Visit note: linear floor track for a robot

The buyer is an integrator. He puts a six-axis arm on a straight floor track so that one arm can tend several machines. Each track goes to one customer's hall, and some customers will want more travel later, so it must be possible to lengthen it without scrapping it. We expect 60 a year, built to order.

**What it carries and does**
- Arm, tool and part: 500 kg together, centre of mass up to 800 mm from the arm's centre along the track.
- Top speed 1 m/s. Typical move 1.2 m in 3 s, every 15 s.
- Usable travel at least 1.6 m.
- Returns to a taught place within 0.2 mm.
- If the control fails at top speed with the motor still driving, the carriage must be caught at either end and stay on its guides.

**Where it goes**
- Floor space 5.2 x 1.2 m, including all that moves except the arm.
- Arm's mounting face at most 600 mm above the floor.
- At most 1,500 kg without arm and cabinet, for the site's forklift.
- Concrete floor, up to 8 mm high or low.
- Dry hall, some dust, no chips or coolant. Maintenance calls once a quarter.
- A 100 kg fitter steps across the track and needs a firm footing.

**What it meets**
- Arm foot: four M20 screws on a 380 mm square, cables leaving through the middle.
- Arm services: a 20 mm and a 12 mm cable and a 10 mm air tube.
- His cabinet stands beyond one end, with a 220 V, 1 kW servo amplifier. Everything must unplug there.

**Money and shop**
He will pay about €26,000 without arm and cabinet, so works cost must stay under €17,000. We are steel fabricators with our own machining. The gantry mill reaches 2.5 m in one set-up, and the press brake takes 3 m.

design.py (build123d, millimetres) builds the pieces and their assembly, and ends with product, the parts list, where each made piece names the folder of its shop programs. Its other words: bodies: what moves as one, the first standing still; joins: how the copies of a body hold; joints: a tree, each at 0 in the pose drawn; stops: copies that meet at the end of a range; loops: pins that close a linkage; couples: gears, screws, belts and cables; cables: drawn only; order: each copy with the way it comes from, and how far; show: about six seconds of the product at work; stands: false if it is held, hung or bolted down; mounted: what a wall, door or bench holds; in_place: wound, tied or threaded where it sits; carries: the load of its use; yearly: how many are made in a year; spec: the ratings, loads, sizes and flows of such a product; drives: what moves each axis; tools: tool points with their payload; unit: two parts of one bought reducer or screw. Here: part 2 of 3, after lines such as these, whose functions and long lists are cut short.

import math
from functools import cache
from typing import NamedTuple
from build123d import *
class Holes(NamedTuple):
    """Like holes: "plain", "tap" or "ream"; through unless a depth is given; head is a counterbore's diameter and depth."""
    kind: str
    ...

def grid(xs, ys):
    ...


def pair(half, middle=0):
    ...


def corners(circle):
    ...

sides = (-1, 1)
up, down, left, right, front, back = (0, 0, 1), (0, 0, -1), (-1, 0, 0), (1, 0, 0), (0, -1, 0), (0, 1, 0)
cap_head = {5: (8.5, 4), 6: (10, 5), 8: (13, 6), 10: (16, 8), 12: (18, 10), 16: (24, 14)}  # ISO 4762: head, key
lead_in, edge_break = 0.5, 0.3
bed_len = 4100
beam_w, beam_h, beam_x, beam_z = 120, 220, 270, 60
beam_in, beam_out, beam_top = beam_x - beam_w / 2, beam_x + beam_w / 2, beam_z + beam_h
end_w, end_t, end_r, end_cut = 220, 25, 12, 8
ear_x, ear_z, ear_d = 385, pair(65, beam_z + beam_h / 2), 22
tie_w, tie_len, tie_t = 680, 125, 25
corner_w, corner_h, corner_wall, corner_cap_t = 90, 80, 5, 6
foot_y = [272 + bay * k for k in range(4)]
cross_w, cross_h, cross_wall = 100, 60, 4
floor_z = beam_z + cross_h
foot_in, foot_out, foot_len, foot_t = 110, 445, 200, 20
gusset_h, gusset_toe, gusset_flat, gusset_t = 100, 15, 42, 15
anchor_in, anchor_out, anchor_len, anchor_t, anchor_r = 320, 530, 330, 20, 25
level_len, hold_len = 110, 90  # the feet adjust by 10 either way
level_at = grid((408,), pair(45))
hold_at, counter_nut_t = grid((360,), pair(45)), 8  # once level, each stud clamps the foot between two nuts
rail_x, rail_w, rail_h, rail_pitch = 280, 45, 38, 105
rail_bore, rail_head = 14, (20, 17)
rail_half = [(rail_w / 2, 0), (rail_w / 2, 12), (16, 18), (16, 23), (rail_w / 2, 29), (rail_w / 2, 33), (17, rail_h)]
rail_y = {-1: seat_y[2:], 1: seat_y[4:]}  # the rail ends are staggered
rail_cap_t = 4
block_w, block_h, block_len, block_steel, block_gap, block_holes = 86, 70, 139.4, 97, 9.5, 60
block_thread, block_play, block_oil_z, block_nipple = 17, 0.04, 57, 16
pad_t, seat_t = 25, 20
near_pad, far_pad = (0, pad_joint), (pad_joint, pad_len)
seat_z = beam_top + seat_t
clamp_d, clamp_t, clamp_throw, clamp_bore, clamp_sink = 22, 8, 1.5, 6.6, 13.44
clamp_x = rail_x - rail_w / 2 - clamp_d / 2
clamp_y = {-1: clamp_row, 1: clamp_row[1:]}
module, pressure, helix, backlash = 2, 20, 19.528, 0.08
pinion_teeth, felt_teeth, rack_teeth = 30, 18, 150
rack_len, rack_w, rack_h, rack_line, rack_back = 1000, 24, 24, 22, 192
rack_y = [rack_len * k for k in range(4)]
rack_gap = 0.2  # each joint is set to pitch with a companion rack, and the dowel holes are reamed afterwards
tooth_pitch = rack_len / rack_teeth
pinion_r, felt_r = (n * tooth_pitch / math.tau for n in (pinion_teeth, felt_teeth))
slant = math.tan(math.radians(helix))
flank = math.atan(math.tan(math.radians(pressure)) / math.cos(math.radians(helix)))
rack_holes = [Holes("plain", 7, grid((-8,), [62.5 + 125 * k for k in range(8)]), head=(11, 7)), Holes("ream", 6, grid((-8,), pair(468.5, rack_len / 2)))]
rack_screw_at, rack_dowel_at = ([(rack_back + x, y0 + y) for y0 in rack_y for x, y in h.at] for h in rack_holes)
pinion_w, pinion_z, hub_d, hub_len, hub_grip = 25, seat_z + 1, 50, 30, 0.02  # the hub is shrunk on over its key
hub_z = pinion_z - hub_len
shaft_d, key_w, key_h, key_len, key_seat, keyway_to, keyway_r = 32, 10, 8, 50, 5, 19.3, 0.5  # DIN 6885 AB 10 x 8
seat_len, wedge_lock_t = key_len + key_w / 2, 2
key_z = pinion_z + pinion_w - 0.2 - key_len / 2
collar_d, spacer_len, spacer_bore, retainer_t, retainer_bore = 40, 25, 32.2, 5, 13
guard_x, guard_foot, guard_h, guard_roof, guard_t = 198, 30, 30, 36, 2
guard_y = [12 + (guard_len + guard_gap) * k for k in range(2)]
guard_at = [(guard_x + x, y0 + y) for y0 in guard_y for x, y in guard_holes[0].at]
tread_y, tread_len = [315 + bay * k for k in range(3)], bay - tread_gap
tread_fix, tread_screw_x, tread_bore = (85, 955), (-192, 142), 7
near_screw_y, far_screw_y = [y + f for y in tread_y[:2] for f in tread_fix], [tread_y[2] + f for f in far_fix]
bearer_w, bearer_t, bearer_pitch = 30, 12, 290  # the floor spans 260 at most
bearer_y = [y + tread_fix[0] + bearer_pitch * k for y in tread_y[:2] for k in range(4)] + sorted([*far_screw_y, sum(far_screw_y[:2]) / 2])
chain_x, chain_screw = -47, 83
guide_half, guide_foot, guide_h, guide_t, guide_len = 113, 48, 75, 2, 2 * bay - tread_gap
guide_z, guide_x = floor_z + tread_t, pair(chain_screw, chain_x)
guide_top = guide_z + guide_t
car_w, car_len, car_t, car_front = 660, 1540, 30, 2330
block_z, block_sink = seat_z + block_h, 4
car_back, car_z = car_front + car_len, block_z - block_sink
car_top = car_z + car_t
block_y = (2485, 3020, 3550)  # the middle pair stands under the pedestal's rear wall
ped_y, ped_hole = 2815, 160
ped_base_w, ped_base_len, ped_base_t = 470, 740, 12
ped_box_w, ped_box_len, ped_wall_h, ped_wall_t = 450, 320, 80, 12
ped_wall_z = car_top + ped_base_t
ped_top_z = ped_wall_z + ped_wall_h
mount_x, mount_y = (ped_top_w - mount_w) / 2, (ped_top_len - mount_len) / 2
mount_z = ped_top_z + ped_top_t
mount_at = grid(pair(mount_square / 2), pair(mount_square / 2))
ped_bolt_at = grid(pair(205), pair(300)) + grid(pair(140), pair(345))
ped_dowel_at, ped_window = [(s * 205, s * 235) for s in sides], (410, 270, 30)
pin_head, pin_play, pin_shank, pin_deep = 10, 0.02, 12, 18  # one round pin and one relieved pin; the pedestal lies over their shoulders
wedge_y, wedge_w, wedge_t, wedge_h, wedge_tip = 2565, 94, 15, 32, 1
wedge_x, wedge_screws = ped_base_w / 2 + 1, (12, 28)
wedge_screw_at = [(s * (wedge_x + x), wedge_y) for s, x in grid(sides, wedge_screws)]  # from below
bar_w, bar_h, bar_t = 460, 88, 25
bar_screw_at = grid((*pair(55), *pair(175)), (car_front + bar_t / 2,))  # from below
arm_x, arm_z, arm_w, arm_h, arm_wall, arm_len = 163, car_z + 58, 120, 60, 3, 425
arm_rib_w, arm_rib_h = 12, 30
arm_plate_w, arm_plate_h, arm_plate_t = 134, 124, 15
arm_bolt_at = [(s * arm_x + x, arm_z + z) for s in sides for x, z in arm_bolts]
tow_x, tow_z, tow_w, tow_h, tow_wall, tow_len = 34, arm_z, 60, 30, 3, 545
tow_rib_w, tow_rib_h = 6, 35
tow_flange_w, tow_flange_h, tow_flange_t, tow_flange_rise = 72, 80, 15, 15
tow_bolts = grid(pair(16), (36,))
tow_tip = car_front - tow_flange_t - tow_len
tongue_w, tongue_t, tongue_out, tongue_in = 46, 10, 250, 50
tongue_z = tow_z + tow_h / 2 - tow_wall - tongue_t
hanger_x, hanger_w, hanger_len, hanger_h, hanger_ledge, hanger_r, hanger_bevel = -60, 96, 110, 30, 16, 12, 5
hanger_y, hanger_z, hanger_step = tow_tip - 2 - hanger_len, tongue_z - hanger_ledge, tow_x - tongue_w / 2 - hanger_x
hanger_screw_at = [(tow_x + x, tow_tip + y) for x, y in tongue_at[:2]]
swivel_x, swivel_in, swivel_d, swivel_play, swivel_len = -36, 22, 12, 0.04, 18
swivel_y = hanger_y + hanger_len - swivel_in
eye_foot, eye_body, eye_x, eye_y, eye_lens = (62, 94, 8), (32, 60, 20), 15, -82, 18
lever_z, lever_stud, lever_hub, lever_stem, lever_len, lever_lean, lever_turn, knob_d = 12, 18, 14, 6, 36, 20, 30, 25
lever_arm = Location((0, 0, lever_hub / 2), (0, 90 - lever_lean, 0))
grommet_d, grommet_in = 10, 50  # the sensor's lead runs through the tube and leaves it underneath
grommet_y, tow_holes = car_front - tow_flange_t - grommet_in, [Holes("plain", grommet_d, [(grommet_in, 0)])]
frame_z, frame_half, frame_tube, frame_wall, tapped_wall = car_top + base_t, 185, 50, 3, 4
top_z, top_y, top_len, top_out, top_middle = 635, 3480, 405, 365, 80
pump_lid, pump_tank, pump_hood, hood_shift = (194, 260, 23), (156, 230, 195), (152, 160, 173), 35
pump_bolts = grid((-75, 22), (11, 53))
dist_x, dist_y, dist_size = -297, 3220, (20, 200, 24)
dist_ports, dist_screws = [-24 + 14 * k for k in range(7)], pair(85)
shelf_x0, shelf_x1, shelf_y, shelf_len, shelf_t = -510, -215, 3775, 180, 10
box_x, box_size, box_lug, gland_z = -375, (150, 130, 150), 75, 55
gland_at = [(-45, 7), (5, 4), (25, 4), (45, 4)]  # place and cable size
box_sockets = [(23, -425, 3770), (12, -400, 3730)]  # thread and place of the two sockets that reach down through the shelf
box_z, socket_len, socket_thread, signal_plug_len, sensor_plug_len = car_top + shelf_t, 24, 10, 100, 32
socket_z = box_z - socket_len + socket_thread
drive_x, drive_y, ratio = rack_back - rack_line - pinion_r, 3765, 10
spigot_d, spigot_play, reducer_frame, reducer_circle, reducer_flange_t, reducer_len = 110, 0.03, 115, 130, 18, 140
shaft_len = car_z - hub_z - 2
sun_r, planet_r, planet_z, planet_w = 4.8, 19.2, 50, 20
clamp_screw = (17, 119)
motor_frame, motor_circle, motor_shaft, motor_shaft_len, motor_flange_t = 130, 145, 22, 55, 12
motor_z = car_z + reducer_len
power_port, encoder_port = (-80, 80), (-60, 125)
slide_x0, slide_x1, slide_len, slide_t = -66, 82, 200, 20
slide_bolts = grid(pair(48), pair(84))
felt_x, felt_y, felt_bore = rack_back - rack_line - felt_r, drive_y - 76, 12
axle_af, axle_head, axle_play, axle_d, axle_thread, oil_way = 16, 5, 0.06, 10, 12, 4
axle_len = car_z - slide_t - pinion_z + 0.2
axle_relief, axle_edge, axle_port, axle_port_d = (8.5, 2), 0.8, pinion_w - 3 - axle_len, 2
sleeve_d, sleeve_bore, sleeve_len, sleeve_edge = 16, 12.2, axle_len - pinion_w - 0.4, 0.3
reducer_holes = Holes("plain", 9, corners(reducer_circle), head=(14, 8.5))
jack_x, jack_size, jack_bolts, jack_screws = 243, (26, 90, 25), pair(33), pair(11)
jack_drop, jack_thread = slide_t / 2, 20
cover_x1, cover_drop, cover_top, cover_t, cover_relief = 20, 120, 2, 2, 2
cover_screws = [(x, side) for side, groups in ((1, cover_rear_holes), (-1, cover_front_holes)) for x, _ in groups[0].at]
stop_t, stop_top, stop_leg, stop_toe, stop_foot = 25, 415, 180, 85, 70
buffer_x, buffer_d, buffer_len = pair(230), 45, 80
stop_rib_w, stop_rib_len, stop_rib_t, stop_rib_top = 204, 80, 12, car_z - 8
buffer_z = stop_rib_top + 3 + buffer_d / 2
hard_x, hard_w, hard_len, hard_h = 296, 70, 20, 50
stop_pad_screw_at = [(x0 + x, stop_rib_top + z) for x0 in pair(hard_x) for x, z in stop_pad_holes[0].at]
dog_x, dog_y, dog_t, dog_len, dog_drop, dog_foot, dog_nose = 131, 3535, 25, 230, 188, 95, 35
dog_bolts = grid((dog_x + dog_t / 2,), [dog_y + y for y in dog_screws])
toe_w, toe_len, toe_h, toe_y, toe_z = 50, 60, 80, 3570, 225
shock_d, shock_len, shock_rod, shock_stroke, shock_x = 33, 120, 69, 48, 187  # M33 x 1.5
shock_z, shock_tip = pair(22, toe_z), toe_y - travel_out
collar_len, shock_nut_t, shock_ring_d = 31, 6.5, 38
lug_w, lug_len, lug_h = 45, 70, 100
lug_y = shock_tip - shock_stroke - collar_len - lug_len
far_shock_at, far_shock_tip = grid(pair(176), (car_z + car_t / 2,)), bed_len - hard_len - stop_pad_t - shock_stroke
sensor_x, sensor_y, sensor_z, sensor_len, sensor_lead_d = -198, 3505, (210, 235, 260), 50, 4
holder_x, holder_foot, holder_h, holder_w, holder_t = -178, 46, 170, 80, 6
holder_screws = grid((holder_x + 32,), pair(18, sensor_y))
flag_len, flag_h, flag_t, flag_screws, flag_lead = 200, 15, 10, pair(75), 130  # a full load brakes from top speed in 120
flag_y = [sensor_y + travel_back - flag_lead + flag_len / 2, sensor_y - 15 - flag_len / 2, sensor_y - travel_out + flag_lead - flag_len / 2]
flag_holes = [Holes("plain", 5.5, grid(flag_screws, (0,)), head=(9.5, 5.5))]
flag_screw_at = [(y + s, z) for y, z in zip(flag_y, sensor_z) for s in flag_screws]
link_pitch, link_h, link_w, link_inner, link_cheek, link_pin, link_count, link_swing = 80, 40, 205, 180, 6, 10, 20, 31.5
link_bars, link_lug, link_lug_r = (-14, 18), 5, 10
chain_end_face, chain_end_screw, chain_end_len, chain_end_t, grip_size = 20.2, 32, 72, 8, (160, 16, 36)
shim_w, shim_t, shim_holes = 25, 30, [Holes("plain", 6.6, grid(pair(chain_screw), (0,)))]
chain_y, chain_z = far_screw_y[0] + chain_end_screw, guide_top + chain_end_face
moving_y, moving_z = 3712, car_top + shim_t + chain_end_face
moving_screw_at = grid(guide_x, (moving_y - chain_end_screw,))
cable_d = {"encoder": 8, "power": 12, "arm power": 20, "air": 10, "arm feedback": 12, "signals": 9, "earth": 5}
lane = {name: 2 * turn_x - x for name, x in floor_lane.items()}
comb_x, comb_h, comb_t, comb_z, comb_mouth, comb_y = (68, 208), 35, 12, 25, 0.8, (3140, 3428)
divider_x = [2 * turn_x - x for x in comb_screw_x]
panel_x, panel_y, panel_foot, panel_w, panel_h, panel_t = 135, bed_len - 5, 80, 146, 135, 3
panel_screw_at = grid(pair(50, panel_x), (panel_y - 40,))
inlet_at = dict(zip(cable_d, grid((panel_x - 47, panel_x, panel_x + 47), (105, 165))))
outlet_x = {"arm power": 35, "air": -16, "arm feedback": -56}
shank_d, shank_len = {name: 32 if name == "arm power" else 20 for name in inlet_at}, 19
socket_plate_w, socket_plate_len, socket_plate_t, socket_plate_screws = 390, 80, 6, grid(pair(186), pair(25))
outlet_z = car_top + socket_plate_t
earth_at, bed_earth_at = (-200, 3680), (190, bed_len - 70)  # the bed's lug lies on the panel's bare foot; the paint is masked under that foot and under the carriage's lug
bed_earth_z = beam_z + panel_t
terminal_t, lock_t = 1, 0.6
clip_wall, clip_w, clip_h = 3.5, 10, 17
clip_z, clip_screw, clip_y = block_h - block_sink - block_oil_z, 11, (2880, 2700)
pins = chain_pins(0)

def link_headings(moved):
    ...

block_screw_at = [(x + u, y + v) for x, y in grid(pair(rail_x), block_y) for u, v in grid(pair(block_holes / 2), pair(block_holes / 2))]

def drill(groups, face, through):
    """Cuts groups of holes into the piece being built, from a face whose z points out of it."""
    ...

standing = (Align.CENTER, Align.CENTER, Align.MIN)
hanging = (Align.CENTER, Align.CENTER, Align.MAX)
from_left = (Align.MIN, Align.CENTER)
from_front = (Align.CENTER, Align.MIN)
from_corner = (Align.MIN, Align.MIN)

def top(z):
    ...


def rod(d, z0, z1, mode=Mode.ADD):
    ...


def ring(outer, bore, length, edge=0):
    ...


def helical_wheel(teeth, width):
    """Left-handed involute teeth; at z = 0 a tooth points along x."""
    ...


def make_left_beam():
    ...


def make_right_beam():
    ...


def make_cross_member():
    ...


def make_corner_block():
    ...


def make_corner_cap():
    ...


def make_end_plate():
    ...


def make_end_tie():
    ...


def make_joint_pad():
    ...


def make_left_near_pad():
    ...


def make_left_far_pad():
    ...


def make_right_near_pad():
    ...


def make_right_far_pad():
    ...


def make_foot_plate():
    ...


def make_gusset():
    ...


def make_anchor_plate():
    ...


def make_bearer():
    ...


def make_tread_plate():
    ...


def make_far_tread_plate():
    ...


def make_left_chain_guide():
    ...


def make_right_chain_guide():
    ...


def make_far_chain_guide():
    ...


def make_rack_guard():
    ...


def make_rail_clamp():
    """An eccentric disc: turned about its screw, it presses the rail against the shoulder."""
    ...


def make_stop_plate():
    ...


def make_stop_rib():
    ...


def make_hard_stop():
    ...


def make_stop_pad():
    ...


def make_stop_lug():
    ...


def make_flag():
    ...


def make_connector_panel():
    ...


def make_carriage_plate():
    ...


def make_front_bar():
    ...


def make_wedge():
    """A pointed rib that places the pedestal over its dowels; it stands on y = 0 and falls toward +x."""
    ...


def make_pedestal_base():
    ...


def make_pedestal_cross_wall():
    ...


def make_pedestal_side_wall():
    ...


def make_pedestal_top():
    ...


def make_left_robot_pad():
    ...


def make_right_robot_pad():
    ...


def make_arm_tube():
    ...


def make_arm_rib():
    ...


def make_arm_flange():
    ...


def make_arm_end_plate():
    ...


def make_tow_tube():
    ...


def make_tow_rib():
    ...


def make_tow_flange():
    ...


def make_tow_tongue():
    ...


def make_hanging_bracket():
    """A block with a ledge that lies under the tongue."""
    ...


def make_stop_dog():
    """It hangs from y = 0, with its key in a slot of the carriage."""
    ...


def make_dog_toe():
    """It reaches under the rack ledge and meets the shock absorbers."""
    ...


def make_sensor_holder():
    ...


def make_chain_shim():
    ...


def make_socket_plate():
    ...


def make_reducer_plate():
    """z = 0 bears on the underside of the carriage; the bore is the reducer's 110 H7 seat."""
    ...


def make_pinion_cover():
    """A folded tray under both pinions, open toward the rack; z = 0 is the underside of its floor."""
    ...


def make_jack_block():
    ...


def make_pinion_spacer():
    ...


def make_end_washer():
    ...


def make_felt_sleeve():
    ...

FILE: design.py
def make_felt_axle():
    """Its shoulder lies at z = 0; oil runs down its bore and out into the felt."""
    with BuildPart() as axle:
        with BuildSketch(top(-axle_len)):
            RegularPolygon(axle_af / 2, 6, major_radius=False)
        extrude(amount=-axle_head)
        rod(felt_bore - axle_play, -axle_len, 0)
        rod(axle_relief[0], 0, axle_relief[1])
        rod(axle_d, axle_relief[1], axle_thread)
        chamfer(axle.edges().sort_by(Axis.Z)[-1], axle_edge)
        rod(oil_way, axle_port - axle_port_d, axle_thread, Mode.SUBTRACT)
        with Locations((0, 0, axle_port)):
            Cylinder(axle_port_d / 2, felt_bore, rotation=(0, 90, 0), mode=Mode.SUBTRACT)
    return axle.part


# Bought units

def rail(count):
    with BuildPart() as part:
        with BuildSketch(Plane.XZ.offset(rail_pitch / 2)):
            Polygon(*rail_half, *[(-x, z) for x, z in rail_half[::-1]], align=None)
        extrude(amount=-rail_pitch * count)
        drill([Holes("plain", rail_bore, [(0, rail_pitch * k) for k in range(count)], head=rail_head)], top(rail_h), rail_h)
    return part.part


def make_left_rail():
    return rail(len(rail_y[-1]))


def make_right_rail():
    return rail(len(rail_y[1]))


def make_rail_cap():
    with BuildPart() as cap:
        Cylinder(rail_head[0] / 2, rail_cap_t, align=hanging)
    return cap.part


def make_guide_block():
    with BuildPart() as block:
        with Locations((0, 0, block_gap)):
            Box(block_w, block_steel, block_h - block_gap, align=standing)
            Box(block_w - 2, block_len - 8, block_h - block_gap - 2, align=standing)  # ball returns
            Box(block_w - 6, block_len, block_h - block_gap - 5, align=standing)  # wipers
        with BuildSketch(Plane.XZ):
            Polygon(*rail_half, *[(-x, z) for x, z in rail_half[::-1]], align=None)
            offset(amount=block_play, kind=Kind.INTERSECTION)
        extrude(amount=block_len, both=True, mode=Mode.SUBTRACT)
        with Locations(Plane((0, block_len / 2, block_oil_z), z_dir=back)):
            rod(10, 0, block_nipple)
            rod(4, 6, block_nipple, Mode.SUBTRACT)
        drill([Holes("plain", 10, grid(pair(block_holes / 2), pair(block_holes / 2)), block_thread)], top(block_h), 0)
    return block.part


def make_rack():
    """Its back lies at x = 0 and its teeth point to -x; on the underside a gap lies at y = 0."""
    width = lambda depth: tooth_pitch / 4 - depth * math.tan(flank)
    tip, root = -module, 1.25 * module
    teeth = [(depth - rack_line, k * tooth_pitch + s * width(depth)) for k in range(-1, rack_teeth + 3) for depth, s in ((tip, -1), (root, -1), (root, 1), (tip, 1))]
    with BuildPart() as rack:
        with BuildSketch():
            Polygon((0, teeth[0][1]), (0, teeth[-1][1]), *teeth[::-1], align=None)
        extrude(amount=rack_h * math.hypot(1, slant), dir=(0, -slant, 1))
        with Locations((0, rack_len / 2)):
            Box(2 * rack_w, rack_len - rack_gap, rack_h, align=(Align.MAX, Align.CENTER, Align.MIN), mode=Mode.INTERSECT)
        drill(rack_holes, top(rack_h), rack_h)
    return rack.part


def make_pinion():
    """Its teeth stand on z = 0, and its hub hangs below them."""
    r = (shaft_d - hub_grip) / 2
    with BuildPart() as pinion:
        add(helical_wheel(pinion_teeth, pinion_w))
        rod(hub_d, -hub_len, 0)
        with BuildSketch(Plane.XZ):
            Polygon((0, -hub_len), (r + lead_in, -hub_len), (r, lead_in - hub_len), (r, pinion_w - lead_in), (r + lead_in, pinion_w), (0, pinion_w), align=None)
        revolve(axis=Axis.Z, mode=Mode.SUBTRACT)
        with BuildSketch(top(-hub_len)):
            RectangleRounded(keyway_to, key_w, keyway_r, align=from_left)
        extrude(amount=hub_len + pinion_w, mode=Mode.SUBTRACT)
    return pinion.part


def make_felt_pinion():
    with BuildPart() as wheel:
        add(helical_wheel(felt_teeth, pinion_w))
        rod(felt_bore, 0, pinion_w, Mode.SUBTRACT)
    return wheel.part


def make_oil_fitting():
    with BuildPart() as fitting:
        with BuildSketch():
            RegularPolygon(6.5, 6, major_radius=False)
        extrude(amount=8)
        rod(axle_d, -6, 0)
        rod(10, 8, 18)
        rod(oil_way, -6, 8, Mode.SUBTRACT)
        rod(4, 8, 18, Mode.SUBTRACT)
    return fitting.part


def make_reducer_housing():
    with BuildPart() as housing:
        with BuildSketch():
            RectangleRounded(reducer_frame, reducer_frame, 10)
        extrude(amount=reducer_flange_t)
        rod(spigot_d - spigot_play, -12, 0)
        chamfer(housing.edges().sort_by(Axis.Z)[0], 1)
        rod(112, reducer_flange_t, 44)
        rod(80, -4, 44, Mode.SUBTRACT)  # bearing seat
        rod(62, -12, -4, Mode.SUBTRACT)  # seal seat
        drill([Holes("plain", 8, corners(reducer_circle))], top(reducer_flange_t), reducer_flange_t)
    return housing.part


def make_ring_gear():
    return ring(108, 2 * (sun_r + 2 * planet_r), 32)  # ring, planets and sun at their pitch circles


def make_motor_adapter():
    with BuildPart() as adapter:
        with BuildSketch():
            RectangleRounded(motor_frame, motor_frame, 10)
        extrude(amount=-38)
        rod(112, -64, -38)
        rod(spigot_d, -7, 0, Mode.SUBTRACT)
        rod(62, -64, -7, Mode.SUBTRACT)
        drill([Holes("plain", 8, corners(motor_circle), 18)], top(0), 0)
        drill([Holes("plain", 11, [(-clamp_screw[0], clamp_screw[1] - reducer_len)])], Plane((0, motor_frame / 2, 0), x_dir=left, z_dir=back), 45)  # key hole for the clamp hub
    return adapter.part


def make_output_shaft():
    """The shaft, the planet carrier and its three pins."""
    with BuildPart() as shaft:
        rod(shaft_d, -shaft_len, pinion_z + pinion_w + spacer_len - car_z)
        chamfer(shaft.edges().sort_by(Axis.Z)[0], 1)
        rod(collar_d, pinion_z + pinion_w + spacer_len - car_z, 40)
        rod(76, 40, planet_z - 0.1)
        with PolarLocations(sun_r + planet_r, 3):
            rod(14, planet_z - 0.1, planet_z + planet_w + 0.1)
            rod(18, planet_z + planet_w + 0.1, planet_z + planet_w + 3)
        rod(12, -shaft_len, 28 - shaft_len, Mode.SUBTRACT)  # DIN 332 M12
        with BuildSketch(Plane.YZ.offset(shaft_d / 2 - key_seat)), Locations((0, key_z - car_z + (seat_len - key_len) / 2)):
            SlotOverall(seat_len, key_w, rotation=90)
        extrude(amount=key_h, mode=Mode.SUBTRACT)
    return shaft.part


def make_key():
    with BuildPart() as key:
        with BuildSketch(Plane.YZ):
            SlotOverall(key_len, key_w, rotation=90)
            Rectangle(key_w, key_len / 2, align=from_front)
        extrude(amount=key_h)
        chamfer(key.edges().group_by(Axis.X)[-1], keyway_r)
    return key.part


def make_planet():
    return ring(2 * planet_r - 0.2, 14.06, planet_w)


def make_sun_shaft():
    """The sun gear and the slit hub that clamps the motor's shaft."""
    with BuildPart() as shaft:
        rod(2 * sun_r, planet_z, 77)
        rod(35, 77, 108)
        rod(54, 108, 130)
        rod(motor_shaft, reducer_len - motor_shaft_len - 2, 130, Mode.SUBTRACT)
        with Locations((0, 0, 100)):
            Box(30, 1.5, 30, align=(Align.MIN, Align.CENTER, Align.MIN), mode=Mode.SUBTRACT)
        with Locations(Plane((clamp_screw[0], 0, clamp_screw[1]), z_dir=back)):
            rod(6, -25, 0, Mode.SUBTRACT)
            rod(6.6, 0, 9, Mode.SUBTRACT)
            rod(10.5, 9, 30, Mode.SUBTRACT)
    return shaft.part


def make_output_bearing():
    return ring(80, collar_d + 0.04, 18, 1)  # 6208


def make_input_bearing():
    return ring(62, 35.04, 14, 1)  # 6007


def make_shaft_seal():
    return ring(62, collar_d + 0.04, 7)


def make_motor_case():
    with BuildPart() as case:
        with BuildSketch():
            RectangleRounded(motor_frame, motor_frame, 10)
        extrude(amount=motor_flange_t)
        with BuildSketch(top(motor_flange_t)) as section:
            Rectangle(motor_frame, motor_frame)
            chamfer(section.vertices(), 40)
        extrude(amount=110 - motor_flange_t)
        rod(spigot_d - spigot_play, -6, 0)
        rod(90, 110, 140)
        chamfer(case.edges().sort_by(Axis.Z)[0], 1)
        fillet(case.edges().sort_by(Axis.Z)[-1], 3)
        for (x, z), d in ((power_port, 23), (encoder_port, 17)):
            with Locations(Plane((x, 0, z), z_dir=right)):
                rod(d, 0, 17)
        for d, z0, z1 in ((26, -6, 0), (52, 0, 15), (120, 15, 68), (104, 68, 90), (40, 90, 106), (20, 106, 110), (82, 110, 136)):
            rod(d, z0, z1, Mode.SUBTRACT)
        drill([Holes("plain", 9, corners(motor_circle))], top(motor_flange_t), motor_flange_t)
    return case.part


def make_motor_stator():
    with BuildPart() as stator:
        rod(110, 17, 67)  # end windings
        rod(78, 17, 67, Mode.SUBTRACT)
        rod(120, 24, 60)
        rod(71.4, 24, 60, Mode.SUBTRACT)
    return stator.part


def make_motor_rotor():
    with BuildPart() as rotor:
        rod(motor_shaft, -motor_shaft_len, -5)
        chamfer(rotor.edges().sort_by(Axis.Z)[0], 1)
        for d, z0, z1 in ((25, -5, 15.05), (30, 15.05, 93.95), (70, 24, 60), (80, 73.2, 76.8), (17, 93.95, 108), (9, 108, 128)):
            rod(d, z0, z1)
    return rotor.part


def make_motor_brake():
    with BuildPart() as brake:
        rod(104, 70, 90)
        rod(34, 70, 90, Mode.SUBTRACT)
        rod(84, 73, 77, Mode.SUBTRACT)  # room for the friction disc
    return brake.part


def make_motor_front_bearing():
    return ring(52, 25.04, 15, 1)  # 6205


def make_motor_rear_bearing():
    return ring(40, 17.04, 12, 0.6)  # 6203


def make_encoder():
    with BuildPart() as encoder:
        rod(46, 110, 132)
        rod(9.1, 110, 129, Mode.SUBTRACT)
    return encoder.part


def make_power_plug():
    """M23 angle plug; its cable leaves toward -z."""
    with BuildPart() as plug:
        with Locations(Plane((0, 0, 0), z_dir=left)):
            rod(28, -12, 42)
            rod(23, -12, 0, Mode.SUBTRACT)
        with Locations((-28, 0, 0)):
            rod(24, -45, 0)
            rod(cable_d["power"], -45, -30, Mode.SUBTRACT)
    return plug.part


def make_encoder_plug():
    with BuildPart() as plug:
        rod(21, -12, 22)
        rod(15, 22, 34)
        rod(17, -12, 0, Mode.SUBTRACT)
        rod(cable_d["encoder"], 22, 34, Mode.SUBTRACT)
    return plug.part


def connector(name, shell, poles, pin_d, key_angle, male=True):
    """A round connector for that cable. z = 0 bears on the panel; no two kinds have the same shell and key."""
    with BuildPart() as socket:
        with BuildSketch():
            RegularPolygon(max(shell / 2 + 1.5, shank_d[name] / 2 + 3), 6, major_radius=False)
        extrude(amount=5)
        rod(shell, 5, 24)
        rod(shank_d[name], -shank_len, 0)
        rod(shell - 4, 10, 24, Mode.SUBTRACT)
        rod(cable_d[name] + 1, -shank_len, -6, Mode.SUBTRACT)
        with PolarLocations(shell / 2 - 4 - pin_d, poles):
            if male:
                rod(pin_d, 10, 20)
            else:
                rod(pin_d, 2, 10, Mode.SUBTRACT)
        with PolarLocations(shell / 2 - 2.2, 1, key_angle), Locations((0, 0, 10)):
            Box(2, 2, 14, align=standing)
    return socket.part


def make_panel_socket():
    return connector("power", 23, 6, 2, 90)


def make_encoder_socket():
    return connector("encoder", 17, 12, 0.8, 90)


def make_signal_socket():
    return connector("signals", 23, 12, 1, 170)


def make_arm_feedback_inlet():
    return connector("arm feedback", 23, 17, 1, 210)


def make_arm_feedback_outlet():
    return connector("arm feedback", 23, 17, 1, 210, male=False)


def make_arm_power_inlet():
    return connector("arm power", 40, 24, 2, 90)


def make_arm_power_outlet():
    return connector("arm power", 40, 24, 2, 90, male=False)


def make_air_union():
    with BuildPart() as union:
        with BuildSketch():
            RegularPolygon(12, 6, major_radius=False)
        extrude(amount=5)
        rod(18, 5, 20)
        rod(shank_d["air"], -shank_len, 0)
        rod(7, -shank_len, 20, Mode.SUBTRACT)
        for z0, z1 in ((-shank_len, -6), (5, 20)):
            rod(cable_d["air"], z0, z1, Mode.SUBTRACT)
    return union.part


def make_earth_lug():
    with BuildPart() as lug:
        with BuildSketch(), Locations((0, 4)):
            SlotOverall(20, 12, rotation=90)
        extrude(amount=terminal_t)
        with Locations(Plane((0, 10, 4), z_dir=back)):
            rod(7.6, 0, 14)
            rod(cable_d["earth"], 4, 14, Mode.SUBTRACT)
        rod(5.3, 0, terminal_t, Mode.SUBTRACT)
    return lug.part


def make_sensor():
    with BuildPart() as sensor:
        rod(12, 0, sensor_len - 6)
        rod(10, sensor_len - 6, sensor_len)
    return sensor.part


def make_junction_box():
    w, length, h = box_size
    with BuildPart() as box:
        with BuildSketch():
            RectangleRounded(w, length, 8)
        extrude(amount=h - 20)
        with BuildSketch(top(h - 20)):  # lid
            RectangleRounded(w + 3, length + 3, 9)
        extrude(amount=20)
        fillet(box.edges().group_by(Axis.Z)[-1], 3)
        Box(40, 2 * box_lug + 16, 3, align=standing)
        with Locations((0, 0, 3)):
            Box(w - 8, length - 8, h - 7, align=standing, mode=Mode.SUBTRACT)
            Box(40, length - 16, gland_z + 10, align=standing)  # terminal strip
        with Locations(*grid(pair(w / 2 - 12), pair(length / 2 - 12))):
            rod(8, h, h + 2)
        for y, d in gland_at:
            with Locations(Plane((w / 2, y, gland_z), z_dir=right)):
                rod(d + 11, 0, 20)
                rod(d, -5, 20, Mode.SUBTRACT)
        for d, x, y in box_sockets:
            with Locations((x - box_x, y - shelf_y)):
                rod(d, -socket_len, 0)
        drill([Holes("plain", 5.5, grid((0,), pair(box_lug)))], top(3), 3)
    return box.part


def make_pump_head():
    """The lid of the oil tank, with the hood over the pump's motor and the lug that it hangs by."""
    lid_t = pump_lid[2]
    with BuildPart() as head:
        with BuildSketch(), Locations((0, hood_shift)):
            RectangleRounded(*pump_hood[:2], 8)
        extrude(amount=lid_t + pump_hood[2])
        fillet(head.edges().group_by(Axis.Z)[-1], 5)
        with BuildSketch():
            RectangleRounded(*pump_lid[:2], 12)
        extrude(amount=lid_t)
        with Locations((pump_lid[0] / 2, -26, 0)):
            Box(14, 125, 66, align=(Align.MAX, Align.CENTER, Align.MIN))
        drill([Holes("plain", 8, pump_bolts, 13)], Plane.YZ.offset(pump_lid[0] / 2), 0)
        with Locations(Plane((40, hood_shift + pump_hood[1] / 2, 70), z_dir=back)):  # cable gland
            rod(18, 0, 20)
            rod(7, 0, 20, Mode.SUBTRACT)
    return head.part


def make_pump_tank():
    w, length, h = pump_tank
    with BuildPart() as tank:
        with BuildSketch():
            RectangleRounded(w, length, 14)
        extrude(amount=-h)
        fillet(tank.edges().group_by(Axis.Z)[0], 8)
        offset(amount=-3, openings=tank.faces().sort_by(Axis.Z)[-1])
    return tank.part


def make_level_window():
    with BuildPart() as window:
        with BuildSketch(Plane.XZ):
            RectangleRounded(88, 125, 4)
        extrude(amount=3)
    return window.part


def make_pump_gauge():
    with BuildPart() as gauge:
        rod(12, 0, 8)
        rod(42, 8, 30)
        rod(37, 28, 30, Mode.SUBTRACT)
    return gauge.part


def make_filler_cap():
    with BuildPart() as cap:
        rod(44, 0, 14)
        rod(56, 14, 34)
        fillet(cap.edges().sort_by(Axis.Z)[-1], 4)
    return cap.part


def make_pump_outlet():
    with BuildPart() as outlet:
        Box(16, 16, 26, align=standing)
        with Locations(Plane((0, 0, 17), z_dir=front)):
            rod(12, 0, 22)
            rod(6, 10, 22, Mode.SUBTRACT)
    return outlet.part


def make_oil_distributor():
    w, length, h = dist_size
    with BuildPart() as block:
        Box(w, length, h, align=standing)
        with Locations(*[Plane((w / 2, y, h / 2), z_dir=right) for y in dist_ports]):
            rod(11, 0, 22)
            rod(4, 12, 22, Mode.SUBTRACT)
        with Locations(Plane((0, length / 2, h / 2), z_dir=back)):
            rod(13, 0, 18)
            rod(6, 8, 18, Mode.SUBTRACT)
        drill([Holes("plain", 6.6, grid((0,), dist_screws))], top(h), h)
    return block.part


def screw_clip(d):
    """A cable or tube of that diameter is pressed into its seat through a narrower mouth."""
    with BuildPart() as clip:
        with BuildSketch(Plane.XZ):
            with Locations((-d / 2 - clip_wall, 0)):
                Rectangle(d / 2 + clip_wall + 1.5 * clip_screw, clip_h, align=from_corner)
            with Locations((0, clip_z)):
                Circle(d / 2, mode=Mode.SUBTRACT)
                Rectangle(comb_mouth * d, clip_h, align=from_front, mode=Mode.SUBTRACT)
        extrude(amount=clip_w / 2, both=True)
        drill([Holes("plain", 5.5, [(clip_screw, 0)])], top(clip_h), clip_h)
    return clip.part


def make_line_clip():
    return screw_clip(4)


def make_cable_clip():
    return screw_clip(cable_d["signals"])


def make_bed_end_sensor():
    """It hangs by the spigot on its foot, whose top is z = 0; the lens looks down, and the lead leaves toward +x."""
    floor = -eye_foot[2] - eye_body[2]
    with BuildPart() as sensor:
        with BuildSketch(), Locations((0, eye_y)):
            RectangleRounded(*eye_foot[:2], 6, align=from_front)
        extrude(amount=-eye_foot[2])
        with BuildSketch(), Locations((eye_x, eye_y)):
            RectangleRounded(*eye_body[:2], 6, align=from_front)
        extrude(amount=floor)
        chamfer(sensor.edges().group_by(Axis.Z)[0], 3)
        rod(swivel_d - swivel_play, 0, swivel_len)
        chamfer(sensor.edges().sort_by(Axis.Z)[-1], 1)
        with Locations((eye_x, eye_y + eye_lens)):
            rod(eye_lens, floor, floor + 1, Mode.SUBTRACT)
        with Locations(Plane((eye_x + eye_body[0] / 2, eye_y + eye_body[1] / 2, floor + eye_body[2] / 2), z_dir=right)):
            rod(10, 0, 14)
            rod(sensor_lead_d, 4, 14, Mode.SUBTRACT)
    return sensor.part


def make_clamp_lever():
    with BuildPart() as lever:
        rod(lever_hub, 0, lever_hub)
        chamfer(lever.edges().sort_by(Axis.Z)[-1], 1)
        rod(6, -lever_stud, 0)
        with Locations(lever_arm):
            rod(lever_stem, 0, lever_len)
    return lever.part


def make_ball_knob():
    with BuildPart() as knob:
        Sphere(knob_d / 2)
        rod(lever_stem, -knob_d, 0, Mode.SUBTRACT)
    return knob.part


def make_grommet():
    with BuildPart() as grommet:
        rod(grommet_d + 4, -2, 0)
        rod(grommet_d, 0, tow_wall)
        rod(grommet_d + 2, tow_wall, tow_wall + 2)
        chamfer(grommet.edges().sort_by(Axis.Z)[-1], 1.5)
        rod(sensor_lead_d, -2, tow_wall + 2, Mode.SUBTRACT)
    return grommet.part


def make_signal_plug():
    """Straight M23 plug; its mouth is z = 0, and its cable leaves toward -z."""
    with BuildPart() as plug:
        rod(30, -22, 0)  # coupling nut
        chamfer(plug.edges().filter_by(GeomType.CIRCLE), 2)
        rod(25, -50, -22)
        with BuildSketch(top(-50)):  # gland nut
            RegularPolygon(13.5, 6, major_radius=False)
        extrude(amount=-12)
        with Locations((0, 0, -62)):  # bend relief
            Cone(7, 10, signal_plug_len - 62, align=hanging)
        rod(box_sockets[0][0], -socket_thread, 0, Mode.SUBTRACT)
        rod(cable_d["signals"], -signal_plug_len, 20 - signal_plug_len, Mode.SUBTRACT)
    return plug.part


def make_sensor_plug():
    """M12 angle plug; its mouth is z = 0, and its lead leaves toward -y."""
    z = car_z - clip_z - socket_z
    with BuildPart() as plug:
        rod(20, z - 10, -14)
        fillet(plug.edges().sort_by(Axis.Z)[0], 3)
        rod(17, -14, 0)  # coupling nut
        with Locations(Plane((0, 0, z), z_dir=front)):
            rod(13, 0, sensor_plug_len)
            rod(sensor_lead_d, sensor_plug_len - 10, sensor_plug_len, Mode.SUBTRACT)
        rod(box_sockets[1][0], -socket_thread, 0, Mode.SUBTRACT)
    return plug.part


def make_end_buffer():
    with BuildPart() as buffer:
        rod(buffer_d, 0, buffer_len)
        fillet(buffer.edges().sort_by(Axis.Z)[-1], 12)
        rod(10, -18, 0)
    return buffer.part


def make_shock_absorber():
    """Its button's face lies at z = 0; body and piston are one piece"""
    with BuildPart() as absorber:
        rod(25, -10, 0)
        chamfer(absorber.edges().sort_by(Axis.Z)[-1], 1)
        rod(10, -shock_rod, -10)
        rod(shock_d, -shock_rod - shock_len, -shock_rod)
    return absorber.part


def make_pedestal_dowel():
    """A stepped pin with its shoulder at z = 0."""
    with BuildPart() as pin:
        rod(pin_shank, -pin_deep, 0)
        rod(pin_head - pin_play, 0, ped_base_t)
        rims = pin.edges().filter_by(GeomType.CIRCLE).sort_by(Axis.Z)
        chamfer([rims[0], rims[-1]], 1)
    return pin.part


def make_relieved_pin():
    """Its upper end is flattened across x, so that it bears along y only."""
    with BuildPart() as pin:
        add(make_pedestal_dowel())
        with Locations(*[(x, 0, 0) for x in pair(pin_head / 2)]):
            Box(3, pin_head, ped_base_t, align=standing, mode=Mode.SUBTRACT)
    return pin.part


def chain_cheeks(outer, pivoting=False):
    """A pair of side cheeks about a pin at the origin. Outer ones run to +y and have the eye and the stop slot, inner ones run to -y and have the pin and the stop lug.
    Those of a pivoting bracket have no lug, and slope down to its foot."""
    x, r, reach = link_w / 2 - link_cheek if outer else link_inner / 2, link_h / 2, (link_w - link_inner) / 2
    with BuildPart() as cheeks:
        with BuildSketch(Plane.YZ.offset(x)):
            Circle(r)
            if pivoting:
                Polygon((0, -r), (0, r), (-link_h, chain_end_t - r), (-link_h, -r), align=None)
            else:
                Rectangle(link_h, link_h, align=(Align.MIN if outer else Align.MAX, Align.CENTER))
            if outer:
                Circle(link_pin / 2 + 0.1, mode=Mode.SUBTRACT)
                SlotArc(Edge.make_circle(link_lug_r, start_angle=180 - link_swing, end_angle=180), link_lug + 0.3, mode=Mode.SUBTRACT)
        extrude(amount=link_cheek)
        if not outer:
            with BuildSketch(Plane.YZ.offset(x)):
                Circle(link_pin / 2)
                if not pivoting:
                    with Locations((-link_lug_r, 0)):
                        Circle(link_lug / 2)
            extrude(amount=reach)
        mirror(about=Plane.YZ)
    return cheeks.part


def make_chain_link():
    with BuildPart() as link:
        add(chain_cheeks(True))
        with Locations((0, link_pitch, 0)):
            add(chain_cheeks(False))
        with Locations((0, link_pitch / 2, 0)):
            Box(link_w, 18, link_h)
            Box(link_inner, 18, link_h, mode=Mode.SUBTRACT)
        with Locations(*[(0, link_pitch / 2, z) for z in link_bars]):
            Box(link_inner, 18, 4)
        with Locations(*[(x - chain_x, link_pitch / 2, link_bars[0]) for x in divider_x]):
            Box(3, 14, link_bars[1] - link_bars[0], align=standing)  # dividers on both sides of the power cables
    return link.part


def chain_end(moving):
    """An end bracket with its cable grip. The fixed one pivots and has its foot outside the bend; the moving one locks and has it inside."""
    way = 1 if moving else -1
    foot = Plane((0, 0, way * chain_end_face), x_dir=right, z_dir=(0, 0, -way))
    with BuildPart() as end:
        add(chain_cheeks(moving, pivoting=not moving))
        with BuildSketch(foot):
            with Locations((0, -chain_end_screw)):
                Rectangle(link_w, 20)
            with Locations((0, -chain_end_len)):
                Rectangle(grip_size[0], chain_end_len - chain_end_screw, align=from_front)
        extrude(amount=chain_end_t)
        with Locations(foot), Locations((0, grip_size[1] / 2 - chain_end_len)):
            Box(*grip_size, align=standing)
            for name, x in lane.items():
                with Locations((x - chain_x, 0, chain_end_face)):
                    Cylinder(cable_d[name] / 2, grip_size[1], rotation=(90, 0, 0), mode=Mode.SUBTRACT)
        drill([Holes("plain", 6.6, grid(pair(chain_screw), (-chain_end_screw,)))], foot.offset(chain_end_t), chain_end_t)
    return end.part


def make_chain_fixed_end():
    return chain_end(False)


def make_chain_moving_end():
    return chain_end(True)


# Standard parts

def hex_socket(af, z, depth):
    with BuildSketch(top(z)) as socket:
        RegularPolygon(af / 2, 6, major_radius=False)
    extrude(socket.sketch, amount=-depth, mode=Mode.SUBTRACT)


@cache
def cap_screw(d, length):
    with BuildPart() as screw:
        rod(cap_head[d][0], 0, d)
        rod(d, -length, 0)
        hex_socket(cap_head[d][1], d, 0.55 * d)
    return screw.part


@cache
def button_screw(d, length):
    head, high, key = {4: (7.6, 2.2, 2.5), 5: (9.5, 2.75, 3), 6: (10.5, 3.3, 4)}[d]
    with BuildPart() as screw:
        rod(head, 0, high)
        fillet(screw.edges().sort_by(Axis.Z)[-1], high - 0.6)
        rod(d, -length, 0)
        hex_socket(key, high, d / 3)
    return screw.part


def sunk_screw(d, length):
    with BuildPart() as screw:
        Cone(d / 2, clamp_sink / 2, (clamp_sink - d) / 2, align=hanging)
        rod(d, -length, 0)
        hex_socket(4, 0, 2.5)
    return screw.part


def stud(d, length):
    with BuildPart() as part:
        rod(d, -length, 0)
    return part.part


def set_screw(d, length):
    with BuildPart() as screw:
        rod(d, -length, 0)
        hex_socket(d / 2, 0, d / 2)
    return screw.part


@cache
def hexagon(af, high, bore=0, d=0, length=0):
    """A nut with that bore, or a bolt of d x length."""
    with BuildPart() as part:
        with BuildSketch():
            RegularPolygon(af / 2, 6, major_radius=False)
        extrude(amount=high)
        if bore:
            rod(bore, 0, high, Mode.SUBTRACT)
        else:
            rod(d, -length, 0)
    return part.part


def dowel(d, length):
    with BuildPart() as pin:
        rod(d, 0, length)
        chamfer(pin.edges().filter_by(GeomType.CIRCLE), d / 10)
    return pin.part


# Places

def at(x, y, z, way=up, along=None):
    """A place whose z looks that way, and whose x runs along."""
    return Plane((x, y, z), x_dir=along or (back if way[0] else right), z_dir=way).location


def upright(x, y, z, t, side=1):
    """A plate stood across the bed between y and y + t, with its x toward that side."""
    return at(x, y + t * (side > 0), z, (0, -side, 0), (side, 0, 0))


def mesh_turn(y, r):
    """The turn that puts a tooth of a wheel at y into a gap of the rack."""
    return math.degrees(math.remainder(-y - slant * (pinion_z - seat_z), tooth_pitch) / r)


def at_feet(points):
    return [(s * x, y0 + y) for s, y0 in feet for x, y in points]


feet = grid(sides, foot_y)
ends = [Location((0, 0, 0)), Location((0, bed_len, 0), (0, 0, 180))]
rail_screw_at = [(s * rail_x, y) for s in sides for y in rail_y[s]]
clamp_at = [(s * clamp_x, y) for s in sides for y in clamp_y[s]]
tread_screw_at = grid(tread_screw_x, near_screw_y) + grid(tread_screw_x[:1], far_screw_y)
near_guide_at, far_guide_at = grid(guide_x, near_screw_y), grid(guide_x, far_screw_y[1:])
stop_bolt_at = grid(pair(ear_x), ear_z)
inlet = {name: at(x, panel_y, z, back) for name, (x, z) in inlet_at.items()}
outlet = {name: at(x, ped_y, outlet_z) for name, x in outlet_x.items()}
socket_nuts = [(name, place * at(0, 0, -t, down)) for places, t in ((outlet, socket_plate_t), (inlet, panel_t)) for name, place in places.items()]
lever_at = at(swivel_x, swivel_y + (swivel_d - swivel_play) / 2 + lever_stud, hanger_z + lever_z, back, left) * Location((0, 0, 0), (0, 0, lever_turn))
top_mid = top_z + frame_tube / 2

jack_out = jack_x + jack_size[0] / 2
spindle = Location((drive_x, drive_y, 0), (0, 0, mesh_turn(drive_y, pinion_r)))
planet_at = [spindle * Location((0, 0, 0), (0, 0, 120 * k)) * Location((sun_r + planet_r, 0, car_z + planet_z)) for k in range(3)]

if __name__ == "__main__":
    def several(piece, places):
        return [place * piece for place in places]

    assembly = Compound(children=[
        at(-beam_x, end_t, beam_z + beam_h / 2, up, back) * make_left_beam(),  # Left beam-1
        at(beam_x, end_t, beam_z + beam_h / 2, up, back) * make_right_beam(),  # Right beam-1
        *several(make_cross_member(), [at(-beam_in, y, beam_z + cross_h / 2) for y in foot_y]),  # Cross member
        *several(make_bearer(), [at(0, y, floor_z - bearer_t) for y in bearer_y]),  # Bearer
        *several(make_end_plate(), [upright(s * beam_in, y, beam_z, end_t, s) for s, y in grid(sides, (0, bed_len - end_t))]),  # End plate
        *several(make_end_tie(), [end * at(0, 0, beam_z - tie_t) for end in ends]),  # End tie
        at(0, 0, beam_z) * make_joint_pad(),  # Joint pad-1
        *several(make_corner_block(), [at(x, corner_cap_t, beam_z + corner_h / 2, up, back) for x in pair(beam_in - corner_w / 2)]),  # Corner block
        *several(make_corner_cap(), [upright(x, 0, beam_z + corner_h / 2, corner_cap_t) for x in pair(beam_in - corner_w / 2)]),  # Corner cap
        at(-rail_x, near_pad[0], beam_top) * make_left_near_pad(),  # Left near pad-1
        at(-rail_x, far_pad[0], beam_top) * make_left_far_pad(),  # Left far pad-1
        at(rail_x, near_pad[0], beam_top) * make_right_near_pad(),  # Right near pad-1
        at(rail_x, far_pad[0], beam_top) * make_right_far_pad(),  # Right far pad-1
        *several(make_foot_plate(), [at(s * foot_in, y, beam_z - foot_t, up, (s, 0, 0)) for s, y in feet]),  # Foot plate
        *several(make_gusset(), [upright(s * beam_out, y + v, beam_z, gusset_t, s) for s, y in feet for v in (-foot_len / 2, foot_len / 2 - gusset_t)]),  # Gusset
        upright(beam_in - lug_w / 2, lug_y, beam_top - lug_h / 2, lug_len) * make_stop_lug(),  # Stop lug-1
        *several(make_anchor_plate(), [at(s * anchor_in, y, 0, up, (s, 0, 0)) for s, y in feet]),  # Anchor plate
        *several(hexagon(30, 12.5, d=20, length=level_len), [at(x, y, anchor_t + level_len) for x, y in at_feet(level_at)]),  # Levelling screw
        *several(hexagon(30, 18, 20), [at(x, y, beam_z) for x, y in at_feet(level_at)]),  # Levelling nut
        *several(ring(30, 17, 3), [at(x, y, beam_z) for x, y in at_feet(hold_at)]),  # Hold down washer
        *several(stud(16, hold_len), [at(x, y, hold_len + 1) for x, y in at_feet(hold_at)]),  # Hold down stud
        *several(hexagon(24, 14.8, 16), [at(x, y, beam_z + 3) for x, y in at_feet(hold_at)]),  # Hold down nut
        *several(hexagon(24, counter_nut_t, 16), [at(x, y, beam_z - foot_t, down) for x, y in at_feet(hold_at)]),  # Counter nut
        *several(make_tread_plate(), [at(0, y, floor_z) for y in tread_y[:2]]),  # Tread plate
        at(0, tread_y[2], floor_z) * make_far_tread_plate(),  # Far tread plate-1
        *several(button_screw(6, 12), [at(x, y, guide_z) for x, y in tread_screw_at]),  # Tread screw
        at(chain_x - guide_half, tread_y[0], guide_z) * make_left_chain_guide(),  # Left chain guide-1
        at(chain_x + guide_half, tread_y[0], guide_z, up, left) * make_right_chain_guide(),  # Right chain guide-1
        *several(make_far_chain_guide(), [at(chain_x + s * guide_half, far_screw_y[1], guide_z, up, (-s, 0, 0)) for s in sides]),  # Far chain guide
        *several(button_screw(6, 16), [at(*p, guide_top) for p in near_guide_at + far_guide_at]),  # Guide screw
        at(-rail_x, rail_y[-1][0], seat_z) * make_left_rail(),  # Left rail-1
        at(rail_x, rail_y[1][0], seat_z) * make_right_rail(),  # Right rail-1
        *several(cap_screw(12, 35), [at(x, y, seat_z + rail_h - rail_head[1]) for x, y in rail_screw_at]),  # Rail screw
        *several(make_rail_cap(), [at(x, y, seat_z + rail_h) for x, y in rail_screw_at]),  # Rail cap
        *several(make_rail_clamp(), [at(x, y - clamp_throw, seat_z) for x, y in clamp_at]),  # Rail clamp
        *several(sunk_screw(6, 20), [at(x, y, seat_z + clamp_t) for x, y in clamp_at]),  # Rail clamp screw
        *several(make_rack(), [at(rack_back, y, seat_z) for y in rack_y]),  # Rack
        *several(cap_screw(6, 35), [at(x, y, seat_z + rack_h - rack_holes[0].head[1]) for x, y in rack_screw_at]),  # Rack screw
        *several(dowel(6, 35), [at(x, y, seat_z + rack_h - 35) for x, y in rack_dowel_at]),  # Rack dowel
        *several(make_rack_guard(), [at(guard_x, y, beam_top + pad_t) for y in guard_y]),  # Rack guard
        *several(cap_screw(6, 12), [at(x, y, beam_top + pad_t + guard_t) for x, y in guard_at]),  # Guard screw
        *several(make_flag(), [at(-beam_in, y, z, right) for y, z in zip(flag_y, sensor_z)]),  # Flag
        *several(cap_screw(5, 12), [at(flag_t - flag_holes[0].head[1] - beam_in, y, z, right) for y, z in flag_screw_at]),  # Flag screw
        *several(make_shock_absorber(), [at(shock_x, shock_tip, z, back) for z in shock_z]),  # Shock absorber
        *several(ring(shock_ring_d, shock_d, collar_len), [at(shock_x, lug_y + lug_len, z, back) for z in shock_z]),  # Stop collar
        *several(ring(shock_ring_d, shock_d, shock_nut_t), [at(shock_x, lug_y, z, front) for z in shock_z]),  # Absorber nut
        upright(0, bed_len, beam_top, stop_t) * make_stop_plate(),  # Stop plate-1
        *several(make_stop_rib(), [at(x, bed_len - stop_rib_len / 2, stop_rib_top) for x in pair(beam_in + end_w - stop_rib_w / 2)]),  # Stop rib
        *several(make_hard_stop(), [at(x, bed_len, stop_rib_top, front) for x in pair(hard_x)]),  # Hard stop
        *several(make_stop_pad(), [at(x, bed_len - hard_len, stop_rib_top, front) for x in pair(hard_x)]),  # Stop pad
        *several(cap_screw(6, 55), [at(x, bed_len + stop_t, z, back) for x, z in stop_pad_screw_at]),  # Stop pad screw
        *several(make_end_buffer(), [at(x, bed_len, buffer_z, front) for x in buffer_x]),  # End buffer
        *several(make_shock_absorber(), [at(x, far_shock_tip, z, front) for x, z in far_shock_at]),  # Shock absorber
        *several(ring(shock_ring_d, shock_d, shock_nut_t), [at(x, y, z, way) for y, way in ((bed_len, front), (bed_len + stop_t, back)) for x, z in far_shock_at]),  # Absorber nut
        *several(hexagon(30, 12.5, d=20, length=70), [at(x, bed_len + stop_t, z, back) for x, z in stop_bolt_at]),  # Stop bolt
        *several(hexagon(30, 18, 20), [at(x, bed_len - end_t, z, front) for x, z in stop_bolt_at]),  # Stop nut
        at(panel_x, panel_y, beam_z, up, front) * make_connector_panel(),  # Connector panel-1
        *several(cap_screw(6, 25), [at(x, y, beam_z + panel_t) for x, y in panel_screw_at]),  # Panel screw
        inlet["power"] * make_panel_socket(),  # Panel socket-1
        inlet["encoder"] * make_encoder_socket(),  # Encoder socket-1
        inlet["signals"] * make_signal_socket(),  # Signal socket-1
        inlet["arm power"] * make_arm_power_inlet(),  # Arm power inlet-1
        inlet["arm feedback"] * make_arm_feedback_inlet(),  # Arm feedback inlet-1
        at(0, ped_y, car_top) * make_socket_plate(),  # Socket plate-1
        *several(cap_screw(6, 25), [at(x, ped_y + y, outlet_z) for x, y in socket_plate_screws]),  # Socket plate screw
        outlet["arm power"] * make_arm_power_outlet(),  # Arm power outlet-1
        outlet["arm feedback"] * make_arm_feedback_outlet(),  # Arm feedback outlet-1
        *several(make_air_union(), [outlet["air"], inlet["air"]]),  # Air union
        *several(hexagon(30, 10, 20), [place for name, place in socket_nuts if name != "arm power"]),  # Socket nut
        *several(hexagon(39, 7, 32), [place for name, place in socket_nuts if name == "arm power"]),  # Arm power nut
        *several(make_earth_lug(), [at(*bed_earth_at, bed_earth_z, up, left), at(*earth_at, car_top)]),  # Earth lug
        *several(ring(10, 5.3, lock_t), [at(*bed_earth_at, bed_earth_z + terminal_t), at(*earth_at, car_top + terminal_t)]),  # Toothed lock washer
        at(*bed_earth_at, bed_earth_z + terminal_t + lock_t) * button_screw(5, 16),  # Bed earth screw-1
        at(*earth_at, car_top + terminal_t + lock_t) * button_screw(5, 10),  # Carriage earth screw-1
        at(chain_x, chain_y, chain_z) * make_chain_fixed_end(),  # Chain fixed end-1
        *several(cap_screw(6, 25), [at(x, far_screw_y[0], guide_top + chain_end_t) for x in guide_x]),  # Fixed end screw
        *several(make_chain_link(), [Location((chain_x, *pin), (heading, 0, 0)) for pin, heading in zip(pins, link_headings(0))]),  # Chain link
        at(chain_x, moving_y, moving_z, down) * make_chain_moving_end(),  # Chain moving end-1
        at(chain_x, moving_y - chain_end_screw, car_top) * make_chain_shim(),  # Chain shim-1
        *several(cap_screw(6, 50), [at(x, y, car_top + shim_t + chain_end_t) for x, y in moving_screw_at]),  # Moving end screw
        *several(make_guide_block(), [at(x, y, seat_z, up, right if y < block_y[-1] else left) for x, y in grid(pair(rail_x), block_y)]),  # Guide block
        at(0, car_front, car_z) * make_carriage_plate(),  # Carriage plate-1
        *several(cap_screw(10, 30), [at(x, y, car_top - 11) for x, y in block_screw_at]),  # Block screw
        upright(0, car_front, car_top, bar_t) * make_front_bar(),  # Front bar-1
        *several(make_wedge(), [upright(s * wedge_x, wedge_y - wedge_t / 2, car_top, wedge_t, s) for s in sides]),  # Wedge
        *several(cap_screw(10, 45), [at(x, y, car_z, down) for x, y in bar_screw_at]),  # Front bar screw
        *several(cap_screw(6, 35), [at(x, y, block_z, down) for x, y in wedge_screw_at]),  # Wedge screw
        at(0, ped_y, car_top) * make_pedestal_base(),  # Pedestal base-1
        *several(make_pedestal_cross_wall(), [at(0, y, ped_wall_z) for y in pair((ped_box_len - ped_wall_t) / 2, ped_y)]),  # Pedestal cross wall
        *several(make_pedestal_side_wall(), [at(x, ped_y, ped_wall_z, up, back) for x in pair((ped_box_w - ped_wall_t) / 2)]),  # Pedestal side wall
        at(0, ped_y, ped_top_z) * make_pedestal_top(),  # Pedestal top-1
        *several(make_left_robot_pad(), [at(-s * mount_x, ped_y + s * mount_y, mount_z, up, (s, 0, 0)) for s in sides]),  # Left robot pad
        *several(make_right_robot_pad(), [at(s * mount_x, ped_y + s * mount_y, mount_z, up, (s, 0, 0)) for s in sides]),  # Right robot pad
        *several(cap_screw(16, 40), [at(x, ped_y + y, ped_wall_z) for x, y in ped_bolt_at]),  # Pedestal screw
        *several(cap_screw(10, 30), [at(x, ped_y + y, ped_wall_z) for x, y in mount_at]),  # Inner pedestal screw
        at(ped_dowel_at[0][0], ped_y + ped_dowel_at[0][1], car_top) * make_pedestal_dowel(),  # Pedestal dowel-1
        at(ped_dowel_at[1][0], ped_y + ped_dowel_at[1][1], car_top, up, (*ped_dowel_at[1], 0)) * make_relieved_pin(),  # Relieved pin-1
        *several(make_arm_flange(), [at(x, car_front, arm_z, front) for x in pair(arm_x)]),  # Arm flange
        *several(make_arm_tube(), [at(x, car_front - arm_plate_t, arm_z, up, front) for x in pair(arm_x)]),  # Arm tube
        *several(make_arm_rib(), [at(x + u, car_front - arm_plate_t - arm_len / 2, arm_z + arm_h / 2, up, front) for x, u in grid(pair(arm_x), pair((arm_w - arm_rib_w) / 2))]),  # Arm rib
        *several(make_arm_end_plate(), [at(x, car_front - arm_plate_t - arm_len, arm_z, front) for x in pair(arm_x)]),  # Arm end plate
        *several(cap_screw(12, 35), [at(x, car_front - arm_plate_t, z, front) for x, z in arm_bolt_at]),  # Arm screw
        at(tow_x, car_front, tow_z, front) * make_tow_flange(),  # Tow flange-1
        at(tow_x, car_front - tow_flange_t, tow_z, up, front) * make_tow_tube(),  # Tow tube-1
        at(tow_x - (tow_w + tow_rib_w) / 2, tow_tip + tow_len / 2, tow_z, up, front) * make_tow_rib(),  # Tow rib-1
        at(tow_x, tow_tip, tongue_z) * make_tow_tongue(),  # Tow tongue-1
        *several(cap_screw(12, 35), [at(tow_x + x, car_front - tow_flange_t, tow_z + z, front) for x, z in tow_bolts]),  # Tow screw
        at(hanger_x, hanger_y, hanger_z) * make_hanging_bracket(),  # Hanging bracket-1
        *several(cap_screw(8, 25), [at(x, y, tongue_z + tongue_t) for x, y in hanger_screw_at]),  # Bracket screw
        at(swivel_x, swivel_y, hanger_z) * make_bed_end_sensor(),  # Bed end sensor-1
        lever_at * make_clamp_lever(),  # Clamp lever-1
        lever_at * lever_arm * at(0, 0, lever_len) * make_ball_knob(),  # Ball knob-1
        at(tow_x, grommet_y, tow_z - tow_h / 2) * make_grommet(),  # Grommet-1
        at(dog_x, dog_y, car_z, right) * make_stop_dog(),  # Stop dog-1
        at(dog_x + dog_t + toe_w / 2, toe_y + toe_len / 2, toe_z) * make_dog_toe(),  # Dog toe-1
        *several(cap_screw(12, 35), [at(x, y, car_top - 13) for x, y in dog_bolts]),  # Dog screw
        at(holder_x, sensor_y, car_z, down) * make_sensor_holder(),  # Sensor holder-1
        *several(cap_screw(6, 25), [at(x, y, car_z - holder_t, down) for x, y in holder_screws]),  # Holder screw
        *several(make_sensor(), [at(sensor_x, sensor_y, z, right) for z in sensor_z]),  # Sensor
        *several(hexagon(18, 6, 12), [at(x, sensor_y, z, right) for x, z in grid((holder_x - 6, holder_x + holder_t), sensor_z)]),  # Sensor nut
        at(drive_x, drive_y, car_z, down) * make_reducer_plate(),  # Reducer plate-1
        *several(ring(24, 13, 2.5), [at(drive_x + x, drive_y + y, car_top) for x, y in slide_bolts]),  # Slide washer
        *several(cap_screw(12, 50), [at(drive_x + x, drive_y + y, car_top + 2.5) for x, y in slide_bolts]),  # Slide screw
        at(jack_x, drive_y, car_z, down) * make_jack_block(),  # Jack block-1
        *several(cap_screw(8, 30), [at(jack_x, drive_y + y, car_z - jack_size[2] + 8.5, down) for y in jack_bolts]),  # Jack block screw
        at(jack_out, drive_y + jack_screws[0], car_z - jack_drop, right) * cap_screw(8, 50),  # Pull screw-1
        at(drive_x + slide_x1 + 50, drive_y + jack_screws[1], car_z - jack_drop, right) * set_screw(8, 50),  # Push screw-1
        at(jack_out, drive_y + jack_screws[1], car_z - jack_drop, right) * hexagon(13, 6.8, 8),  # Push nut-1
        at(drive_x, drive_y, car_z) * make_reducer_housing(),  # Reducer housing-1
        at(drive_x, drive_y, car_z + 44) * make_ring_gear(),  # Ring gear-1
        at(drive_x, drive_y, motor_z) * make_motor_adapter(),  # Motor adapter-1
        at(drive_x, drive_y, car_z - 12) * make_shaft_seal(),  # Shaft seal-1
        *several(make_output_bearing(), [at(drive_x, drive_y, car_z + z) for z in (-4, 21.9)]),  # Output bearing
        at(drive_x, drive_y, car_z + 80) * make_input_bearing(),  # Input bearing-1
        spindle * at(0, 0, car_z) * make_output_shaft(),  # Output shaft-1
        *several(make_planet(), planet_at),  # Planet
        at(drive_x, drive_y, car_z) * make_sun_shaft(),  # Sun shaft-1
        at(drive_x + clamp_screw[0], drive_y + 9, car_z + clamp_screw[1], back) * cap_screw(6, 25),  # Hub screw-1
        *several(cap_screw(8, 25), [at(drive_x + x, drive_y + y, car_z - slide_t + reducer_holes.head[1], down) for x, y in reducer_holes.at]),  # Reducer screw
        spindle * at(0, 0, pinion_z + pinion_w) * make_pinion_spacer(),  # Pinion spacer-1
        spindle * at(shaft_d / 2 - key_seat, 0, key_z) * make_key(),  # Key-1
        spindle * at(0, 0, pinion_z) * make_pinion(),  # Pinion-1
        spindle * at(0, 0, hub_z - retainer_t) * make_end_washer(),  # End washer-1
        spindle * at(0, 0, hub_z - retainer_t, down) * ring(19.5, 13, wedge_lock_t),  # Wedge lock washer-1
        spindle * at(0, 0, hub_z - retainer_t - wedge_lock_t, down) * cap_screw(12, 30),  # Pinion screw-1
        at(drive_x, drive_y, motor_z) * make_motor_case(),  # Motor case-1
        at(drive_x, drive_y, motor_z) * make_motor_stator(),  # Motor stator-1
        at(drive_x, drive_y, motor_z) * make_motor_rotor(),  # Motor rotor-1
        at(drive_x, drive_y, motor_z) * make_motor_front_bearing(),  # Motor front bearing-1
        at(drive_x, drive_y, motor_z + 94) * make_motor_rear_bearing(),  # Motor rear bearing-1
        at(drive_x, drive_y, motor_z) * make_motor_brake(),  # Motor brake-1
        at(drive_x, drive_y, motor_z) * make_encoder(),  # Encoder-1
        *several(cap_screw(8, 25), [at(drive_x + x, drive_y + y, motor_z + motor_flange_t) for x, y in corners(motor_circle)]),  # Motor screw
        at(drive_x + power_port[0], drive_y, motor_z + power_port[1], back) * make_power_plug(),  # Power plug-1
        at(drive_x + encoder_port[0], drive_y, motor_z + encoder_port[1], left) * make_encoder_plug(),  # Encoder plug-1
        at(felt_x, felt_y, car_z - slide_t) * make_felt_axle(),  # Felt axle-1
        at(felt_x, felt_y, car_z - slide_t - sleeve_len) * make_felt_sleeve(),  # Felt sleeve-1
        Location((felt_x, felt_y, pinion_z), (0, 0, mesh_turn(felt_y, felt_r))) * make_felt_pinion(),  # Felt pinion-1
        at(felt_x, felt_y, car_z) * make_oil_fitting(),  # Oil fitting-1
        at(drive_x, drive_y, car_z - cover_drop) * make_pinion_cover(),  # Pinion cover-1
        *several(cap_screw(6, 12), [at(drive_x + x, drive_y + s * (slide_len / 2 + cover_t), car_z - slide_t / 2, (0, s, 0)) for x, s in cover_screws]),  # Cover screw
